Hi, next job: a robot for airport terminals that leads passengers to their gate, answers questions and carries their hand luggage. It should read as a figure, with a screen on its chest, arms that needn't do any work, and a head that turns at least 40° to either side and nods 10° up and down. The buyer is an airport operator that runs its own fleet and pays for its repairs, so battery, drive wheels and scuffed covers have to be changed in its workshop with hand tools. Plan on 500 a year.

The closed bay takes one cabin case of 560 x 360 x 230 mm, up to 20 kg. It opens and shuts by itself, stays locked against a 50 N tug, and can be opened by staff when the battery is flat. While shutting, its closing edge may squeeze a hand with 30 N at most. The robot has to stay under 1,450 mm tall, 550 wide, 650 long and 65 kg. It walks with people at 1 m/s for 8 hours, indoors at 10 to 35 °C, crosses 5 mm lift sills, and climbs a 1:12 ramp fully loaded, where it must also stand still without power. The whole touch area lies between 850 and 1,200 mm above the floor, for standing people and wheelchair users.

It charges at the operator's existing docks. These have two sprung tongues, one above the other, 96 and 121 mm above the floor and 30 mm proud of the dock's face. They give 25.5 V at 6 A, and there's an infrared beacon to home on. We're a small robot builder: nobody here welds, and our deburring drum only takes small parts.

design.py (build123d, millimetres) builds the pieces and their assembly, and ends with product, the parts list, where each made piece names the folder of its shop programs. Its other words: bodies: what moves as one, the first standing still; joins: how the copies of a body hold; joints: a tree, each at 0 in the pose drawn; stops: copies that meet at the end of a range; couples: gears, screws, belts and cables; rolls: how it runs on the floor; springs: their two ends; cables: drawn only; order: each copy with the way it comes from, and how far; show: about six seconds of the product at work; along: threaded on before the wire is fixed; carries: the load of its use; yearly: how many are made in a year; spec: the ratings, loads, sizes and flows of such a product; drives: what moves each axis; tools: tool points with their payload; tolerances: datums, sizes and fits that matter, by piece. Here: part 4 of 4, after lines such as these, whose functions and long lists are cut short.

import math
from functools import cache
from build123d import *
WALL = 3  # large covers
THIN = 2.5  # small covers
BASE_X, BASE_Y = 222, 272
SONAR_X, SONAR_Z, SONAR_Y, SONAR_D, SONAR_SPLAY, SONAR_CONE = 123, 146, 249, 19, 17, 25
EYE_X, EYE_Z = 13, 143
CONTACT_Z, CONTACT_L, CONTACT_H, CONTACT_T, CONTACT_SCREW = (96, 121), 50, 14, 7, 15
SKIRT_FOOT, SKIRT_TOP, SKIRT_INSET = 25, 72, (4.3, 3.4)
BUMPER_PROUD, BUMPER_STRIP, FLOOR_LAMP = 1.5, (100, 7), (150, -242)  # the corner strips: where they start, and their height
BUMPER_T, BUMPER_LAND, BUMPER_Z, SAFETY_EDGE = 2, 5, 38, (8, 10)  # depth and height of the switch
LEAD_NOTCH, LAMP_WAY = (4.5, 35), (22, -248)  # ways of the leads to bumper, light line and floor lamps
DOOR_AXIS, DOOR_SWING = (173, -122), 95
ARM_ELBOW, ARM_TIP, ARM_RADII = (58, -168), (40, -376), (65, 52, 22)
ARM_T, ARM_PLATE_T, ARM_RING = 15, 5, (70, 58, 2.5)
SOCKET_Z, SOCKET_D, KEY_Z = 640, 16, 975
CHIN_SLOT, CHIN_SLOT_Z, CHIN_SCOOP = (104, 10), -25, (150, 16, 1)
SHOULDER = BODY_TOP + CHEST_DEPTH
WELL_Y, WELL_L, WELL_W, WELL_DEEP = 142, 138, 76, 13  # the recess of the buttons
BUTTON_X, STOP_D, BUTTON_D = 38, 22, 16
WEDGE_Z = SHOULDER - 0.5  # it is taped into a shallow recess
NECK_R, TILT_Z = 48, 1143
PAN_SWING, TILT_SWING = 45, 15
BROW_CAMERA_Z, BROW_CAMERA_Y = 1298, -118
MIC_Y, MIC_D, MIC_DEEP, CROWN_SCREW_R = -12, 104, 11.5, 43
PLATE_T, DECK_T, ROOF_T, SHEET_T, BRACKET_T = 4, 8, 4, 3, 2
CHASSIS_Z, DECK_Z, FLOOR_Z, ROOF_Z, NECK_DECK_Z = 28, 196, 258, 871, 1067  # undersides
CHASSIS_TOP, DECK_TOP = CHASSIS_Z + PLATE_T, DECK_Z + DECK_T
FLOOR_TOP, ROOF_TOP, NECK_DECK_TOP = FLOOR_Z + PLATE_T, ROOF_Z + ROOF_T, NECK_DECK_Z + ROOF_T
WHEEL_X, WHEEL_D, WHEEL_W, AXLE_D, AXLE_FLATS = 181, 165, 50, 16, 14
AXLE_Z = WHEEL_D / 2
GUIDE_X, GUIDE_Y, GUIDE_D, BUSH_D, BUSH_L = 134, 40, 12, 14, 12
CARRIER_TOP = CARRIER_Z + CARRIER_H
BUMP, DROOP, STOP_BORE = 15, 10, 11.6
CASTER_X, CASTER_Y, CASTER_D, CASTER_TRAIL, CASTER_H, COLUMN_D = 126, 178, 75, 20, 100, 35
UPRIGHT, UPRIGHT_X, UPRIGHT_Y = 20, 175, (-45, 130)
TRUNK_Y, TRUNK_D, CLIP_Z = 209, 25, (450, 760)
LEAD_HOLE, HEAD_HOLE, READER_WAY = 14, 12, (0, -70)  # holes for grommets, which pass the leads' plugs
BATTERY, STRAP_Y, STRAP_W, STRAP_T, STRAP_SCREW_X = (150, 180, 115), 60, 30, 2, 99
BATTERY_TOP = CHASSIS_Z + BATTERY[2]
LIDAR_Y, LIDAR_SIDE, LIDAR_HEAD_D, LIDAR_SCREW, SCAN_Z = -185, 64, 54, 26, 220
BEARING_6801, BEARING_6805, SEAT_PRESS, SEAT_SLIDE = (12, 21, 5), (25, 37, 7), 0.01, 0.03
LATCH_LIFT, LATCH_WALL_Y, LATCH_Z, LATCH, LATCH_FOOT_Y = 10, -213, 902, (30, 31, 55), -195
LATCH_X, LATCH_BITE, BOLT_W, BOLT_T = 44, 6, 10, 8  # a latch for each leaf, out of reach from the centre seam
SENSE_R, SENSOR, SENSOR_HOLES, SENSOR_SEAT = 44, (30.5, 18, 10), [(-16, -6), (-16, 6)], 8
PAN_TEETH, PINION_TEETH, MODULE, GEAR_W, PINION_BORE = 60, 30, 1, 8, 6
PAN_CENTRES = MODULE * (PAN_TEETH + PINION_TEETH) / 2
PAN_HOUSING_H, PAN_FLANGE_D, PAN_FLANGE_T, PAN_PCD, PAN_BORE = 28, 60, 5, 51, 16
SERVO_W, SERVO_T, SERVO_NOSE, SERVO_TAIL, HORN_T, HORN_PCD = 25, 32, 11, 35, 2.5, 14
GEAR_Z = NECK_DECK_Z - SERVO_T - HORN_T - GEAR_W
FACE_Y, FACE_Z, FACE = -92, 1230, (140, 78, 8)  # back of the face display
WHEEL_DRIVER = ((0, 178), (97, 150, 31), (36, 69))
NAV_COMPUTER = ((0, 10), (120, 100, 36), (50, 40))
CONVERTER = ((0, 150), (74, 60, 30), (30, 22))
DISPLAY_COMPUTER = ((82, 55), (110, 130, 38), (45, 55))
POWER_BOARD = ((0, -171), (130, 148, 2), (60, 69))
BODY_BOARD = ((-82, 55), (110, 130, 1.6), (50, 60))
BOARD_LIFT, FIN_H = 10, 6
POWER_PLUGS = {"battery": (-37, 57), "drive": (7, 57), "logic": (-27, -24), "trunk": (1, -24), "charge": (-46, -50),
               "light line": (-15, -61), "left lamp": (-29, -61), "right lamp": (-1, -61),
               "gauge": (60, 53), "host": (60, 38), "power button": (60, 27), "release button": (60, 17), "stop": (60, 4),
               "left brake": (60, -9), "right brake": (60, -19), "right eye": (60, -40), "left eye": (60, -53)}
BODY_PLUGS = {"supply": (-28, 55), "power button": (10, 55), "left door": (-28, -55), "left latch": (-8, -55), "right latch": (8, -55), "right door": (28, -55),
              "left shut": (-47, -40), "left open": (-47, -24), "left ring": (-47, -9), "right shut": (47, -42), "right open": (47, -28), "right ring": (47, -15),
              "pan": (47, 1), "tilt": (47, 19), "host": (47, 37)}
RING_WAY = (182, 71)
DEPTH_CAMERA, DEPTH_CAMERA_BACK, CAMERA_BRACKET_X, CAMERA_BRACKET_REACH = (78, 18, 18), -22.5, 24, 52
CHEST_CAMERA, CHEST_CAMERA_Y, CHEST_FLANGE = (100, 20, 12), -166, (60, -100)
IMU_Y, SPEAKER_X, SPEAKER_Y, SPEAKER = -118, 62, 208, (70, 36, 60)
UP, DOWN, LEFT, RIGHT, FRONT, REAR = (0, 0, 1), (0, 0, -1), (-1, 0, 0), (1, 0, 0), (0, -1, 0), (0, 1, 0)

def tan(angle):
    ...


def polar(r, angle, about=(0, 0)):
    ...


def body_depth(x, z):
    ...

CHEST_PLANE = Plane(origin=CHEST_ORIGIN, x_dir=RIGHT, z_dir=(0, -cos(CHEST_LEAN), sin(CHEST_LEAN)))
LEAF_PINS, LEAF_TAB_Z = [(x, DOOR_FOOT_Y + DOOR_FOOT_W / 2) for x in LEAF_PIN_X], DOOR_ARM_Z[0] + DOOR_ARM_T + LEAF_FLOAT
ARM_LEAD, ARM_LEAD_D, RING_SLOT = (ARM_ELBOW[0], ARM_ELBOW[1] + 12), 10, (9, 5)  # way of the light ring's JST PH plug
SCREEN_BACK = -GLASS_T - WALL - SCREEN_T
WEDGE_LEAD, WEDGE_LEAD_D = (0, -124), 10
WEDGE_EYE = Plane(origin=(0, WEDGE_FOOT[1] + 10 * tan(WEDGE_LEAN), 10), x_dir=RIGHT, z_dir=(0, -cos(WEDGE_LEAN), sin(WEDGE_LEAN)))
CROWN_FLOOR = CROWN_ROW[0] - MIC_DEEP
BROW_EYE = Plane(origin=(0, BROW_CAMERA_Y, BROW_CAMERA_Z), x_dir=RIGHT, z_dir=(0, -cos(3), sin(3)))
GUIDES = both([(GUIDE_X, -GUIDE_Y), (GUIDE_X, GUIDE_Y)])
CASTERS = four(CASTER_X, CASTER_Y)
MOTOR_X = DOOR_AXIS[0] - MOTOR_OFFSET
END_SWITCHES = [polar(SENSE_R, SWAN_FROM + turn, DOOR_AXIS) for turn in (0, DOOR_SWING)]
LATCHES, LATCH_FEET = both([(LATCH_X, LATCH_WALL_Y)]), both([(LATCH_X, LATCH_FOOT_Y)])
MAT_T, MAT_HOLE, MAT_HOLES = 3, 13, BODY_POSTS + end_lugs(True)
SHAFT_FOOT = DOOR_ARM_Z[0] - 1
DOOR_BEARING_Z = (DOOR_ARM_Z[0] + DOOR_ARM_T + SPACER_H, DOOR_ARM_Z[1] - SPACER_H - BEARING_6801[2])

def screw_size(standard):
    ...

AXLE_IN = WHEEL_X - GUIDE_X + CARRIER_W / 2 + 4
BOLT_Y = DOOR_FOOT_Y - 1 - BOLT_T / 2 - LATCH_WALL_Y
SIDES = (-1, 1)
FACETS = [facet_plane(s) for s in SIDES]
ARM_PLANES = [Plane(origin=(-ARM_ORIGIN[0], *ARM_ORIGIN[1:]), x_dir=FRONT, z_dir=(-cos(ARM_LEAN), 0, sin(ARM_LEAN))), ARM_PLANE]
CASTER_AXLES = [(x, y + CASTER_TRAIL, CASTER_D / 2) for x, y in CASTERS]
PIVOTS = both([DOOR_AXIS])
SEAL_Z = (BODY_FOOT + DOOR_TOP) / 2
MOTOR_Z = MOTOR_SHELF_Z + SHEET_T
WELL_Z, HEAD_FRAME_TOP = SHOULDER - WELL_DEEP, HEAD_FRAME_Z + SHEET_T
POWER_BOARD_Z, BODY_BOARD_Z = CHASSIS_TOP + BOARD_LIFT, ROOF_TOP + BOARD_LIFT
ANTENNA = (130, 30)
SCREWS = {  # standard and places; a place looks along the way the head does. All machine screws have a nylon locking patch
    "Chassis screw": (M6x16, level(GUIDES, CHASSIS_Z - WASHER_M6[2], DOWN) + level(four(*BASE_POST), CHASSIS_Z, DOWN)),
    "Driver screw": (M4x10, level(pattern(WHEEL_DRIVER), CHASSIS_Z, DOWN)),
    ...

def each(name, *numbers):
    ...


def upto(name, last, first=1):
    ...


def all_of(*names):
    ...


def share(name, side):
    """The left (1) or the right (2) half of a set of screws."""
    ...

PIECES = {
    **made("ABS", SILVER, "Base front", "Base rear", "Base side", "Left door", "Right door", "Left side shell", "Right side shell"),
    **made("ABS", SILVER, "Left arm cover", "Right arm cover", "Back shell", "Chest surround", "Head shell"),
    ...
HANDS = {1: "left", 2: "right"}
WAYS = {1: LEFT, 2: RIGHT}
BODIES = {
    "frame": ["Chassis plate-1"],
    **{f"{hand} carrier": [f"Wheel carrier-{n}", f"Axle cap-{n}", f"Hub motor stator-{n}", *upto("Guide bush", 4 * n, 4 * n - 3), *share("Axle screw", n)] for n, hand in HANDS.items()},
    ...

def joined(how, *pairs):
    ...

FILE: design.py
# Glue is solvent at the side panels, silicone round the small cameras, and elsewhere tape that peels off
JOINS = [
    *joined("press", *[(f"Guide bush-{k}", f"Wheel carrier-{(k + 3) // 4}") for k in range(1, 9)]),
    *joined("press", *[(f"{stop} stop-{k}", f"Guide post-{k}") for stop in ("Droop", "Bump") for k in range(1, 5)]),
    *joined("press", *[(f"Door bearing inner-{k}", f"Door shaft-{2 - k % 2}") for k in range(1, 5)]),
    *joined("press", *[(f"Tilt bush-{n}", f"Tilt pillar-{n}") for n in HANDS], *[(f"Tilt stop pin-{k}", f"Tilt pillar-{(k + 1) // 2}") for k in range(1, 5)]),
    *joined("press", *[(f"Pan bearing inner-{k}", "Pan shaft-1") for k in (1, 2)]),
    *joined("press", *[(f"Cross pin-{k}", f"Door shaft-{(k + 2) // 3}") for k in range(1, 7)], *[(f"Leaf pin-{k}", "Door arm-1" if k < 3 else "Door arm-3") for k in range(1, 5)], ("Cable bush-1", "Turntable-1")),
    *joined("press", *[(f"Clinch nut-{k}", "Tilt yoke-1") for k in range(1, 5)]),
    *joined("press", *[(f"Sonar-{k}", "Base front-1" if k < 3 else "Base rear-1") for k in range(1, 5)]),
    *joined("glue", *[(copy, f"Skirt-{n}") for n in HANDS for copy in ("Bumper-1", "Bumper switch-1", "Light line-1", f"Floor lamp-{n}")]),
    *joined("glue", *[(f"{name}-{n}", "Base front-1") for n in HANDS for name in ("Camera window", "Docking eye")]),
    *joined("glue", *[(f"Battery pad-{n}", f"Battery strap-{n}") for n in HANDS], *[(f"Antenna-{n}", "Shoulder cover-1") for n in HANDS]),
    *joined("glue", *[pair for n, hand in HANDS.items() for side in [hand.title()] for pair in (
        (f"Door seal-{n}", f"{side} door-1"), (f"{side} side panel-1", f"{side} side shell-1"), (f"Light ring-{n}", f"{side} arm cover-1"))]),
    *joined("glue", *[(f"Harness clip-{n}", "Bay liner-1") for n in HANDS]),
    *joined("glue", ("Bay mat-1", "Bay floor-1"), ("Chest window-1", "Chest fascia-1"), ("Code reader-1", "Neck foot-1"), ("Neck foot-1", "Shoulder cover-1")),
    *joined("glue", *[(copy, "Crown-1") for copy in ("Head camera-1", "Microphone array-1", "Microphone cover-1")]),
]


def joint(name, kind, on, moves, at, axis, **more):
    return {"name": name, "type": kind, "on": on, "moves": moves, "at": list(at), "axis": list(axis), **more}


# A flat floor holds each suspension at 0, and the casters, which keep over a third of the weight, hold the body level. Doors, pan and tilt have hard stops 2 to 5 degrees past their ranges
JOINTS = [
    *[joint(f"{hand} suspension", "slide", "frame", f"{hand} carrier", (WAYS[n][0] * GUIDE_X, 0, AXLE_Z), UP, range=[-DROOP, BUMP]) for n, hand in HANDS.items()],
    *[joint(f"{hand} wheel", "hinge", f"{hand} carrier", f"{hand} wheel", (WAYS[n][0] * WHEEL_X, 0, AXLE_Z), RIGHT) for n, hand in HANDS.items()],
    *[joint(f"caster swivel {n}", "hinge", "frame", f"caster fork {n}", (*at, CASTER_H), UP) for n, at in enumerate(CASTERS, 1)],
    *[joint(f"caster wheel {n}", "hinge", f"caster fork {n}", f"caster wheel {n}", at, RIGHT) for n, at in enumerate(CASTER_AXLES, 1)],
    *[joint(f"{hand} latch", "slide", "frame", f"{hand} latch bolt", (LATCHES[n - 1][0], LATCH_WALL_Y + BOLT_Y, LATCH_Z), UP, range=[0, LATCH_LIFT]) for n, hand in HANDS.items()],
    *[joint(f"{hand} door", "hinge", "frame", f"{hand} door", (*PIVOTS[n - 1], SEAL_Z), (0, 0, WAYS[n][0]), range=[0, DOOR_SWING], after={f"{hand} latch": LATCH_LIFT}) for n, hand in HANDS.items()],
    joint("head pan", "hinge", "frame", "neck", (0, 0, NECK_DECK_Z), UP, range=[-PAN_SWING, PAN_SWING]),
    joint("pan pinion", "hinge", "frame", "pinion", (0, PAN_CENTRES, GEAR_Z), UP),
    joint("head tilt", "hinge", "neck", "head", (0, 0, TILT_Z), RIGHT, range=[-TILT_SWING, TILT_SWING]),
]

DRIVES = [
    *[{"joint": f"{hand} wheel", "by": [f"Hub motor stator-{n}", f"Hub motor drum-{n}"], "rated": 6, "peak": 15, "speed": 835, "brake": True} for n, hand in HANDS.items()],
    *[{"joint": f"{hand} door", "by": [f"Door gearmotor-{n}", f"Door gearmotor shaft-{n}"], "rated": 1.5, "peak": 1.5, "speed": 60} for n, hand in HANDS.items()],
    *[{"joint": f"{hand} latch", "by": [f"Latch solenoid-{n}", f"Latch bolt-{n}"], "rated": 15, "peak": 15, "speed": 100} for n, hand in HANDS.items()],
    {"joint": "head pan", "by": ["Neck servo-1", "Neck servo horn-1"], "rated": 3.6, "peak": 7, "speed": 60},
    {"joint": "head tilt", "by": ["Neck servo-2", "Neck servo horn-2"], "rated": 2, "peak": 4, "speed": 30},
]


def put(copies, way=None, travel=30):
    step = {"put": [copies] if isinstance(copies, str) else copies}
    return step | {"from": [round(v, 4) for v in way], "travel": travel} if way else step


def drive_in(*names, side=0):
    """Steps that drive sets of screws, each along its own axis."""
    steps = {}
    for name in names:
        standard, places = SCREWS[name]
        for copy, place in zip(all_of(name), places):
            if not side or copy in share(name, side):
                steps.setdefault((name, tuple(round(v, 4) + 0 for v in Plane(place).z_dir), screw_size(standard)[2] + 2), []).append(copy)
    return [put(copies, way, travel) for (_, way, travel), copies in steps.items()]


def aside(name, steps, way, travel):
    return [{"group": name, "steps": steps}, put(f"@{name}", way, travel)]


def rings(name, n):
    return [f"{name} bearing outer-{n}", f"{name} bearing inner-{n}"]


def hinge(n):
    """Built and pinned on the bench, then slid into the slots of floor and roof."""
    steps = [put(f"Door shaft-{n}")]
    for k, arm, way in ((n, 2 * n - 1, DOWN), (n + 2, 2 * n, UP)):
        steps += [put(rings("Door", k), way, 40), put(f"Bearing cup-{k}", way, 40), put(f"Door spacer-{k}", way, 40), put(f"Door arm-{arm}", way, 40)]
    steps += [put(f"Coupling-{n}", UP), put(upto("Cross pin", 3 * n, 3 * n - 2), REAR, 26), put(each("Leaf pin", 2 * n - 1, 2 * n), DOWN)]
    cup_screws = [put(share(name, n)) | {"path": [[0, 0, lift], [60 * WAYS[n][0], 0, 0]]} for name, lift in (("Lower cup screw", 14), ("Upper cup screw", -14))]
    return aside(f"hinge {n}", steps, WAYS[n], 240) + cup_screws


def leaf(n, side):
    """Hooked over the pins of its lower arm, and swung up against the upper one."""
    swing = {"at": [0, LEAF_PINS[0][1], LEAF_TAB_Z + 1], "axis": list(RIGHT), "angle": 3}
    return [{"group": f"leaf {n}", "steps": [put(f"{side} door-1"), put(f"Door seal-{n}", WAYS[3 - n])]}, put(f"@leaf {n}") | {"turn": swing, "path": [[0, 0, 6], [0, -110, 0]]}]


def tilt_bearing(n, _):
    inward = WAYS[3 - n]
    return aside(f"pillar {n}", [put(f"Tilt pillar-{n}"), put(f"Tilt bush-{n}", inward, 10), put(each("Tilt stop pin", 2 * n - 1, 2 * n), inward, 10)], WAYS[n], 30)


def both_hands(steps):
    return [step for n, hand in HANDS.items() for step in steps(n, hand.title())]


CHEST_OUT, CHEST_IN = tuple(CHEST_PLANE.z_dir), tuple(-CHEST_PLANE.z_dir)

ORDER = [
    put("Chassis plate-1"), put(upto("Lead grommet", 2), UP, 10),
    put(upto("Base post", 4) + upto("Guide post", 4), UP), put(upto("Guide washer", 4), DOWN), *drive_in("Chassis screw"),
    put(upto("Board standoff", 4), UP), put("Power board-1", UP), *drive_in("Power board screw"),
    put("Wheel driver-1", UP), *drive_in("Driver screw"),
    *both_hands(lambda n, _: aside(f"strap {n}", [put(f"Battery strap-{n}"), put(f"Battery pad-{n}", DOWN, 120)], UP, 130)), *drive_in("Strap screw"),
    put(upto("Droop stop", 4), UP, 170),
    *both_hands(lambda n, _: aside(f"wheel unit {n}", [
        put(f"Wheel carrier-{n}"), put(each("Guide bush", 4 * n - 3, 4 * n - 1), DOWN), put(each("Guide bush", 4 * n - 2, 4 * n), UP),
        put([f"Hub motor stator-{n}", f"Hub motor drum-{n}", f"Tyre-{n}"], WAYS[n], 45), put(f"Axle cap-{n}", DOWN), *drive_in("Axle screw", side=n)], UP, 210)),
    put(upto("Bump stop", 4), UP, 70), put(upto("Spring", 4), UP, 85),
    *aside("deck", [
        put("Deck-1"), put("Deck grommet-1", UP, 14), put(upto("Body post", 6), UP), *drive_in("Body post screw"),
        put(["Lidar-1", "Navigation computer-1", "Converter-1", "Inertial sensor-1"], DOWN, 40), *drive_in("Deck unit screw"),
        *both_hands(lambda n, _: aside(f"depth camera {n}", [put(f"Camera bracket-{n}"), put(f"Depth camera-{n}", tuple(FACETS[n - 1].z_dir)), *drive_in("Depth camera screw", side=n)], DOWN, 30)),
        *drive_in("Camera bracket screw"),
        put(upto("Caster column", 4), DOWN), *drive_in("Column screw"),
        *[put([f"Caster stem-{k}", f"Caster fork-{k}", f"Caster wheel-{k}"], DOWN) for k in range(1, 5)]], UP, 210),
    put(upto("Guide washer", 8, 5), UP), *drive_in("Deck screw"),
    # The pack's two leads are plugged into the power board from the front, so the base front is off whenever the pack is changed
    put("Battery-1", DOWN, 120), put("Battery hatch-1", DOWN), *drive_in("Hatch screw"),
    *both_hands(lambda n, _: [put(f"Skirt-{n}", WAYS[n], 230)]), *drive_in("Skirt screw"),
    put(upto("Floor lamp", 2), DOWN), put(["Bumper switch-1", "Light line-1"], FRONT, 100), put("Bumper-1", FRONT, 140),
    *aside("base front", [
        put("Base front-1"), *both_hands(lambda n, _: [put(f"Camera window-{n}", tuple(-FACETS[n - 1].z_dir), 10)]),
        put(upto("Sonar", 2), FRONT), put(upto("Docking eye", 2), REAR), put(upto("Charging contact", 2), FRONT),
        put(upto("Contact strip", 2), REAR), *drive_in("Contact screw")], FRONT, 100),
    *aside("base rear", [put("Base rear-1"), put(upto("Sonar", 4, 3), REAR)], REAR, 100),
    *both_hands(lambda n, _: [put(f"Base side-{n}", WAYS[n], 50)]), *drive_in("Base shell screw"),
    *aside("bay floor", [
        put("Bay floor-1"), put("Trunk grommet-1", UP, 10), put(upto("Upright", 4), UP), *drive_in("Upright screw")], UP, 40),
    *drive_in("Floor screw"), put("Bay liner-1", UP, 620), put(upto("Harness clip", 2), REAR), put("Bay mat-1", UP, 620),
    *aside("bay roof", [
        put("Bay roof-1"), put(["Trunk grommet-2", *upto("Lead grommet", 4, 3)], UP, 10),
        put(["Display computer-1", *upto("Speaker", 2)], UP), *drive_in("Roof unit screw"),
        put(upto("Board standoff", 8, 5), UP), put("Body board-1", UP), *drive_in("Body board screw"),
        put(upto("End switch", 4), UP), *drive_in("End switch screw"), put(upto("Neck post", 4), UP), *drive_in("Neck post screw")], UP, 40),
    *drive_in("Roof screw"),
    *hinge(1), *hinge(2), *drive_in("Door stop screw"),
    *both_hands(lambda n, side: [
        *aside(f"door drive {n}", [put(f"Motor bracket-{n}"), put([f"Door gearmotor-{n}", f"Door gearmotor shaft-{n}"], UP), *drive_in("Door motor screw", side=n)], UP, 30)]),
    *drive_in("Motor bracket screw", "Coupling set screw"), put(upto("Door buffer", 2), UP),
    *both_hands(lambda n, side: aside(f"side {n}", [
        put(f"{side} side shell-1"), put(f"{side} side panel-1", WAYS[3 - n], 40), put(f"Arm plate-{n}", WAYS[n]),
        *aside(f"arm {n}", [put(f"{side} arm cover-1"), put(f"Light ring-{n}", WAYS[n])], WAYS[n], 30), *drive_in("Arm screw", side=n)], WAYS[n], 60)),
    *drive_in("Side screw"),
    *both_hands(leaf), *drive_in("Door screw"),
    *aside("latch", [put("Latch bracket-1"), *[put([f"Latch solenoid-{n}", f"Latch bolt-{n}"], FRONT) for n in HANDS], *drive_in("Latch screw")], UP, 40), *drive_in("Latch bracket screw"),
    *aside("neck", [
        put("Neck deck-1"), put("Lead grommet-5", UP, 10), put(upto("Pan stop post", 2), UP),
        put("Pan housing-1", UP), *drive_in("Pan housing screw"),
        # Each bearing is pressed on by its inner ring, with the shaft's flange on the anvil; the outer rings slide into the housing
        *aside("pan shaft", [put("Pan shaft-1"), put(rings("Pan", 2), DOWN, 60)], UP, 60),
        put(rings("Pan", 1), DOWN), put("Pan gear-1", DOWN), *drive_in("Pan gear screw"),
        *aside("pan servo", [put(["Neck servo-1", "Neck servo horn-1"]), put("Pan pinion-1", DOWN), *drive_in("Pinion screw")], DOWN, 50), *drive_in("Pan servo screw"),
        put("Turntable-1", UP), put("Tilt cradle-1", UP), *drive_in("Cradle screw"), put("Cable bush-1", UP),
        put(["Neck servo-2", "Neck servo horn-2"], UP, 40), *drive_in("Tilt servo screw"),  # tightened last, through the pillars' windows, once the bushes carry the yoke
        *aside("yoke", [put("Tilt yoke-1"), put(upto("Clinch nut", 4), DOWN, 70)], UP, 40), *[put(f"Trunnion-{n}", WAYS[n]) for n in HANDS], *drive_in("Yoke screw"),
        *both_hands(tilt_bearing), *drive_in("Pillar screw")], UP, 60),
    *drive_in("Neck deck screw"),
    *aside("back", [put("Back shell-1"), put(["Service socket-1", "Release lock-1"], REAR, 35), put(upto("Panel nut", 4, 3), FRONT, 35)], REAR, 110), *drive_in("Back screw"),
    put("Chest surround-1", UP, 300), *drive_in("Surround screw"),
    *aside("chest", [
        put("Chest fascia-1"), put("Chest window-1", CHEST_OUT),
        *aside("screen", [put("Chest bracket-1"), put("Chest camera-1", CHEST_IN), put("Touchscreen-1", CHEST_OUT), *drive_in("Touchscreen screw", "Chest camera screw")], CHEST_IN, 40),
        *drive_in("Fascia screw")], UP, 160),
    *drive_in("Chest bracket screw"),
    *aside("shoulders", [
        put("Shoulder cover-1"), put(["Emergency stop button-1", "Power button-1", "Release button-1"], UP, 55), put(["Stop button nut-1", *upto("Panel nut", 2)], DOWN, 50), put(upto("Antenna", 2), DOWN)], UP, 160),
    *drive_in("Shoulder screw", "Front shoulder screw"),
    *aside("neck foot", [put("Neck foot-1"), put("Code reader-1", tuple(-WEDGE_EYE.z_dir), 12)], UP, 20),
    put("Neck sleeve-1", UP, 110), *drive_in("Sleeve screw"),
    *aside("head", [
        put("Head shell-1"),
        *aside("face", [put("Head frame-1"), put("Face display-1", FRONT), *drive_in("Face display screw"), put("Face window-1", FRONT, 70), *drive_in("Face window screw")], UP, 120),
        *drive_in("Head shell screw")], UP, 40),
    *drive_in("Head screw"), put("Head grommet-1", UP, 12), put(upto("Crown standoff", 4), UP),
    *aside("crown", [put("Crown-1"), put("Head camera-1", tuple(-BROW_EYE.z_dir), 10), put("Microphone array-1", UP)], UP, 30), *drive_in("Crown screw"),
    put("Microphone cover-1", UP),
]


def lead(d, *corners, finish="black rubber"):
    """A cable along straight runs with round bends. A corner is a point, or (body, point) if it moves."""
    bodies = [corner[0] if isinstance(corner[0], str) else "frame" for corner in corners]
    points = [Vector(corner[1] if isinstance(corner[0], str) else corner) for corner in corners]
    runs = [b - a for a, b in zip(points, points[1:])]
    ways = [run.normalized() for run in runs]
    through = [(bodies[0], points[0], ways[0])]
    for k in range(1, len(runs)):
        reach = min(max(3.5 * d * tan(ways[k - 1].get_angle(ways[k]) / 2), d), *[runs[i].length / (1 if i in (0, len(runs) - 1) else 2) - 0.2 for i in (k - 1, k)])
        through += [(bodies[k], points[k] - ways[k - 1] * reach, ways[k - 1]), (bodies[k], points[k] + ways[k] * reach, ways[k])]
    through.append((bodies[-1], points[-1], ways[-1]))
    return {"d": d, "finish": finish, "through": [[body, [round(v, 2) for v in at], [round(v, 3) for v in way]] for body, at, way in through]}


def rise(at, z):
    return [at, (at[0], at[1], z)]


def from_power(plug, z):
    (x, y), (u, v) = POWER_BOARD[0], POWER_PLUGS[plug]
    return rise((x + u, y + v, POWER_BOARD_Z + POWER_BOARD[1][2]), z)


def from_body(plug, z):
    (x, y), (u, v) = BODY_BOARD[0], BODY_PLUGS[plug]
    return rise((x + u, y + v, BODY_BOARD_Z + BODY_BOARD[1][2]), z)


def from_computer(x, y, z):
    return rise((x, y, ROOF_TOP + DISPLAY_COMPUTER[1][2] - FIN_H), z)


def to_driver(x, y, z):
    return rise((x, y, CHASSIS_TOP + WHEEL_DRIVER[1][2] - FIN_H), z)[::-1]


def trunk(lane, z0, z1):
    """One of six lanes behind the bay, or the seventh in their middle."""
    return rise((*polar(6.5 * (lane < 6), 60 * lane + 30, (0, TRUNK_Y)), z0), z1)


def on(plane, *points):
    return [tuple(plane.from_local_coords(point)) for point in points]


NAV_FRONT, NAV_REAR = (NAV_COMPUTER[0][1] + s * NAV_COMPUTER[1][1] / 2 for s in SIDES)
CONVERTER_FRONT = CONVERTER[0][1] - CONVERTER[1][1] / 2
SKIRT_FACE, RING_LEAD_Y = SKIRT_INSET[0] - BASE_Y, ARM_ELBOW[1] + sum(ARM_RING[:2]) / 4


def side_leads(n, hand):
    s = WAYS[n][0]
    axle_end, (shut, opened), elbow = (s * (WHEEL_X - AXLE_IN), 0, AXLE_Z), END_SWITCHES, s * ARM_ELBOW[0]
    low, tail, key_y = ROOF_TOP + 4, SENSOR[0] - SENSOR[1] / 2, body_depth(0, KEY_Z) - 24
    camera = on(FACETS[n - 1], (s * 32, 0, DEPTH_CAMERA_BACK), (s * 32, 0, DEPTH_CAMERA_BACK - 11))
    ring_lead = on(ARM_PLANES[n - 1], (elbow, RING_LEAD_Y, ARM_PLATE_T + ARM_T), (elbow, RING_LEAD_Y, 11), (elbow, ARM_LEAD[1], 11), (elbow, ARM_LEAD[1], -28))
    return [
        lead(5, (f"{hand} carrier", axle_end), (f"{hand} carrier", (s * 90, 0, AXLE_Z)), (s * 90, 105, 90), *to_driver(s * 36, 145, 90)),
        lead(2.5, (f"{hand} carrier", (axle_end[0], -4, AXLE_Z)), (f"{hand} carrier", (s * 90, -4, AXLE_Z)), (s * 90, -105, 92 + s * 2), *from_power(f"{hand} brake", 92 + s * 2)[::-1]),
        lead(3, *camera, (*camera[1][:2], 122), (s * 80, -230, 122), (s * 42, -110, 178), (s * 42, NAV_FRONT, 178)),
        lead(2.5, (s * SONAR_X, 22 - SONAR_Y, SONAR_Z), (s * SONAR_X, -212, SONAR_Z), (s * 62, -212, SONAR_Z), (s * 52, -120, 174), (s * 52, NAV_FRONT, 174)),
        lead(2.5, (s * SONAR_X, SONAR_Y - 22, SONAR_Z), (s * SONAR_X, 208, SONAR_Z), (s * 70, 208, SONAR_Z), (s * 52, 120, 174), (s * 52, NAV_REAR, 174)),
        lead(2, (s * EYE_X, WALL + 3 - BASE_Y, EYE_Z), *rise((s * EYE_X, -256, EYE_Z), 83 + s * 2), *from_power(f"{hand} eye", 83 + s * 2)[::-1]),
        lead(1.5, (s * (FLOOR_LAMP[0] - 4), FLOOR_LAMP[1], 23.8), (s * 45, -242, 23.8), *rise((s * LAMP_WAY[0], LAMP_WAY[1], 23.8), 68), *from_power(f"{hand} lamp", 68)[::-1]),
        lead(3, (s * 4, WALL + BRACKET_T - BASE_Y, CONTACT_Z[n - 1]), (s * 4, -250, CONTACT_Z[n - 1]), *from_power("charge", CONTACT_Z[n - 1])[::-1], finish=("black", "red")[n - 1] + " rubber"),
        lead(4, *from_body(f"{hand} door", 990), (s * 95, -85, 1018), *rise((s * MOTOR_X, DOOR_AXIS[1], MOTOR_Z + 70), 1018)[::-1]),
        lead(2.5, (s * (shut[0] - tail), shut[1], low), (s * 92, shut[1], low), *rise((s * 92, -50, low), 935), *from_body(f"{hand} shut", 935)[::-1]),
        lead(2.5, (s * (opened[0] - tail), opened[1], low), (s * 80, opened[1], low), *rise((s * 80, -50, low), 942), *from_body(f"{hand} open", 942)[::-1]),
        lead(1.5, *ring_lead, *rise((s * RING_WAY[0], RING_WAY[1], ROOF_Z - 30), 950), *from_body(f"{hand} ring", 950)[::-1]),
        lead(2.5, *from_power(("power", "release")[n - 1] + " button", 148 + 5 * n), (82 + 6 * n, -100, 148 + 5 * n), (82 + 6 * n, 125, 148 + 5 * n),
             *trunk((2, 5)[n - 1], 148 + 5 * n, 1002), *rise((s * (BUTTON_X - 4), WELL_Y, WELL_Z - 34), 1002)[::-1]),
        lead(2.5, *from_body(f"{hand} latch", 948), (s * (LATCH_X - 8), -150, 948), (s * (LATCH_X - 8), LATCH_WALL_Y, 948)),
        lead(3, (s * 7, key_y, KEY_Z), (s * 48, key_y, KEY_Z), (s * 48, 150, 962), (s * 52, -120, 962), (s * 52, -180, 950), (s * 52, LATCH_WALL_Y, 950), finish="grey rubber"),  # Bowden cable
        lead(2.5, *rise((s * SPEAKER_X, SPEAKER_Y, ROOF_TOP + SPEAKER[2]), 955), *from_computer(82 + s * 14, 108, 955)[::-1]),
        lead(1.5, *rise((s * ANTENNA[0], ANTENNA[1], SHOULDER - WALL - 1.5), 975), *from_computer(116 + s * 7, 75, 975)[::-1]),
    ]


# Leads are pulled in finished, the largest plug first: JST XH passes the 11 mm grommets, and the 7 x 4 board plugs of face display and code reader the 9 mm ways.
# Each has all its cores in one sheath, and ends in a keyed plug that is not drawn on the bought units
CABLES = [
    lead(7, *rise((25, 6 - BATTERY[1] / 2, BATTERY_TOP), 166), *from_power("battery", 166)[::-1], finish="red rubber"),
    lead(3, *rise((45, 6 - BATTERY[1] / 2, BATTERY_TOP), 164), *from_power("gauge", 164)[::-1]),
    lead(3, *from_power("host", 170), (24, -100, 170), (24, NAV_FRONT, 170)),
    lead(2.5, *rise((-BUTTON_X - 3, WELL_Y, WELL_Z - 34), 1008), *from_body("power button", 1008)[::-1]),
    lead(6, *from_power("drive", 112), (92, -115, 112), (92, 120, 112), *to_driver(12, 120, 112), finish="red rubber"),
    lead(4, *from_power("logic", 120), (-86, -110, 120), (-86, 132, 120), (-86, 132, 185), (-CONVERTER[1][0] / 2, 132, 185), finish="red rubber"),
    lead(4, (-20, CONVERTER_FRONT, 185), (-20, NAV_REAR, 185), finish="red rubber"),
    lead(4, (43, NAV_REAR, 184), (43, 195, 184), *to_driver(36, 225, 184)),
    lead(4, (0, LIDAR_Y + LIDAR_SIDE / 2, 176), (0, NAV_FRONT, 176)),
    lead(3, (0, IMU_Y + 12, 190), (0, NAV_FRONT, 190)),
    lead(2, (2.5, SKIRT_FACE, BUMPER_Z), *rise((2.5, -252, BUMPER_Z), 104), (50, -130, 104), (102, -95, 104), (102, 112, 104), *to_driver(24, 170, 104)),
    lead(2, (2.5, SKIRT_FACE, 57), *rise((2.5, -257, 57), 76), *from_power("light line", 76)[::-1]),
    lead(6, *from_power("trunk", 135), (94, -100, 135), (94, 125, 135), *trunk(6, 135, 965), *from_body("supply", 965)[::-1], finish="red rubber"),
    lead(4, *from_power("stop", 145), (86, -100, 145), (86, 120, 145), *trunk(4, 145, 1010), *rise((0, WELL_Y, WELL_Z - 48), 1010)[::-1], finish="yellow rubber"),
    lead(4, (10, CONVERTER_FRONT, 185), *rise((10, 92, 185), 159), *trunk(0, 159, 945), *from_computer(41, 108, 945)[::-1], finish="red rubber"),
    lead(5, (-43, NAV_REAR, 178), (-43, 190, 178), *trunk(3, 178, 980), *from_computer(55, 90, 980)[::-1], finish="blue rubber"),
    lead(3.5, (0, body_depth(0, SOCKET_Z) - 22, SOCKET_Z), *trunk(1, SOCKET_Z, 990), *from_computer(68, 90, 990)[::-1]),
    lead(3, *from_body("host", 932), *from_computer(41, 75, 932)[::-1]),
    lead(3, *from_body("pan", 1000), *rise((0, PAN_CENTRES + 28, NECK_DECK_Z - SERVO_T), 1000)[::-1]),
    lead(3, *from_body("tilt", 985), (0, 3.5, 985), ("neck", (0, 3.5, TILT_Z - SERVO_TAIL))),
    lead(3.5, *from_computer(41, 20, 995), (0, -3.5, 995), ("neck", (0, -3.5, 1093)), ("neck", (0, -19, 1106)), ("neck", (0, -19, 1156)),
         ("head", (0, 0, 1178)), ("head", (0, 0, FACE_Z)), ("head", (0, FACE_Y, FACE_Z))),
    lead(2, *[("head", at) for at in ((12, FACE_Y, FACE_Z + 6), (12, -72, FACE_Z + 6), (0, -72, BROW_CAMERA_Z - 1), (0, BROW_CAMERA_Y + THIN + 12, BROW_CAMERA_Z - 1))]),
    lead(2, *[("head", at) for at in ((-12, FACE_Y, FACE_Z + 6), (-12, -60, FACE_Z + 6), *rise((-4.5, MIC_Y, 1260), CROWN_FLOOR))]),
    lead(4.5, *on(CHEST_PLANE, (0, -68, SCREEN_BACK), (0, -68, -80)), *from_computer(55, 5, 970)[::-1]),
    lead(3, *on(CHEST_PLANE, (14, CHEST_CAMERA_Y + CHEST_CAMERA[1] / 2, CHIN_SLOT_Z), (14, -135, CHIN_SLOT_Z), (24, -120, -70)), *from_computer(96, 5, 945)[::-1]),
    lead(1.5, (0, -143, WEDGE_Z + 5), *rise((*WEDGE_LEAD, WEDGE_Z + 5), 1090), *rise((*READER_WAY, 1090), 1005), *from_computer(68, 20, 1005)[::-1]),
    lead(2.5, *from_computer(123, 5, 930), *rise((UPRIGHT_X, UPRIGHT_Y[0], ROOF_TOP + 2), 930)[::-1], finish="green rubber"),  # bonds the frame
    *both_hands(lambda n, side: side_leads(n, side.lower())),
]

product = {
    "name": "Airport guide and luggage robot",
    "yearly": 500,
    "pieces": PIECES,
    "bodies": BODIES,
    "joins": JOINS,
    "joints": JOINTS,
    "couples": [{"follows": "pan pinion", "drive": "head pan", "ratio": -PAN_TEETH / PINION_TEETH, "between": ["Pan pinion-1", "Pan gear-1"]}],
    "stops": [{"joint": f"{hand} suspension", "at": at, "between": [f"Wheel carrier-{n}", f"{stop} stop-{2 * n}"]} for n, hand in HANDS.items() for stop, at in (("Droop", -DROOP), ("Bump", BUMP))],
    "springs": [{"copy": f"Spring-{k}", "from": ["frame", [x, y, DECK_Z]], "to": [f"{HANDS[(k + 1) // 2]} carrier", [x, y, CARRIER_TOP]]} for k, (x, y) in enumerate(GUIDES, 1)],
    "rolls": {"along": list(FRONT), "wheels": [*[[f"{hand} wheel", f"Tyre-{n}"] for n, hand in HANDS.items()], *[[f"caster wheel {k}", f"Caster wheel-{k}"] for k in range(1, 5)]]},
    "drives": DRIVES,
    # The luggage stands on the mat; its centre of mass lies some 280 higher
    "tools": [{"on": "Bay mat-1", "at": [0, 0, FLOOR_TOP + MAT_T], "payload_kg": 20}],
    "carries": [{"on": ["Bay mat-1"], "newtons": 200}],
    # Rails
    #   Pack 22.4 V (25.5 V full), 25 Ah -> power board, main fuse 20 A. One pole of the power button switches the pack, which drops out
    #   after a delay; the other tells the computers to shut down. The dock gives 25.5 V, 6 A through two diodes and a 10 A fuse, so the contacts are dead.
    #   Drive rail, 16 A, behind two relays in series -> wheel driver. Each coil hangs between one contact of the stop button and a MOSFET of the
    #   power board's controller. That reads both stop channels and both relays' outputs, and after a stop keeps the relays open until the release
    #   button is pressed. It then closes each alone, to find a welded one, and charges the rail through 10 ohm before it closes both.
    #   Brake rail, 0.7 A, behind the stop button: the brakes hold whenever it is dead. After a stop, holding the release button frees them for pushing.
    #   Actuator rail, fuse 5 A, behind the same relays -> body board: doors, latches and neck. Without power a key in the back lifts both latches.
    #   Logic rail, fuse 7.5 A, which the stop button leaves on -> converter: 12 V, 10 A -> both computers.
    #   Auxiliary rail, fuse 2 A, off the logic rail -> relay coils, brakes, lights, end switches and both boards' 5 V regulators.
    # Loads and inputs, each on a cable of its own
    #   Hub motors with Hall sensors and encoders, and the bumper switch (quick stop, also on a broken lead): wheel driver, on CAN from the navigation computer.
    #   Lidar, depth cameras, inertial sensor and sonars: navigation computer. Its RS485 bus also reaches the power board and, through it, the pack's gauge.
    #   Brakes, docking eyes, stop and release buttons, and the dock's voltage at the contacts: power board.
    #   Door motors and their encoders: a DRV8871 each on the body board, limited to 0.47 A, for 1.5 N m. End switches and power button: its inputs.
    #   Latch solenoids and light rings: its MOSFETs; the motors pull the doors shut while the bolts lift.
    #   Pan and tilt servos with their encoders: its RS485 bus, led by the display computer.
    #   Touchscreen, chest camera, code reader, speakers, antennas, service socket and the head (display, camera, microphones): display computer.
    "cables": CABLES,
    "tolerances": {  # bearing seats: near F7 in the pan housing and the cups, and j6 on the shafts
        "Bearing cup": {"features": [{"at": [(BEARING_6801[1] + SEAT_SLIDE) / 2, 0, 3], "size": "JS7"}]},
        "Door shaft": {"features": [{"at": [(BEARING_6801[0] + SEAT_PRESS / 2) / 2, 0, z + 2 - SHAFT_FOOT], "size": "js6"} for z in DOOR_BEARING_Z]},
        "Pan housing": {"features": [{"at": [(BEARING_6805[1] + SEAT_SLIDE) / 2, 0, z], "size": "JS7"} for z in (3, PAN_HOUSING_H - 3)]},
        "Pan shaft": {"features": [{"at": [(BEARING_6805[0] + SEAT_PRESS / 2) / 2, 0, 30], "size": "js6"}]},
    },
    "order": ORDER,
    "show": [
        {"move": {"roll": 500, "head pan": 30}, "seconds": 1.5},
        {"move": {"head pan": -25, "head tilt": -12}, "seconds": 1},
        {"move": {"left latch": LATCH_LIFT, "right latch": LATCH_LIFT, "head pan": 0, "head tilt": 12}, "seconds": 0.6},
        {"move": {"left door": DOOR_SWING, "right door": DOOR_SWING}, "seconds": 1.6},
        {"move": {"left door": 0, "right door": 0, "head tilt": 0}, "seconds": 1.6},
        {"move": {"left latch": 0, "right latch": 0}, "seconds": 0.2},
        {"move": {"roll": 900}, "seconds": 1},
    ],
    "spec": {"grams": 58000, "volts": 22.4, "watts": 62, "run_hours": 8},
}
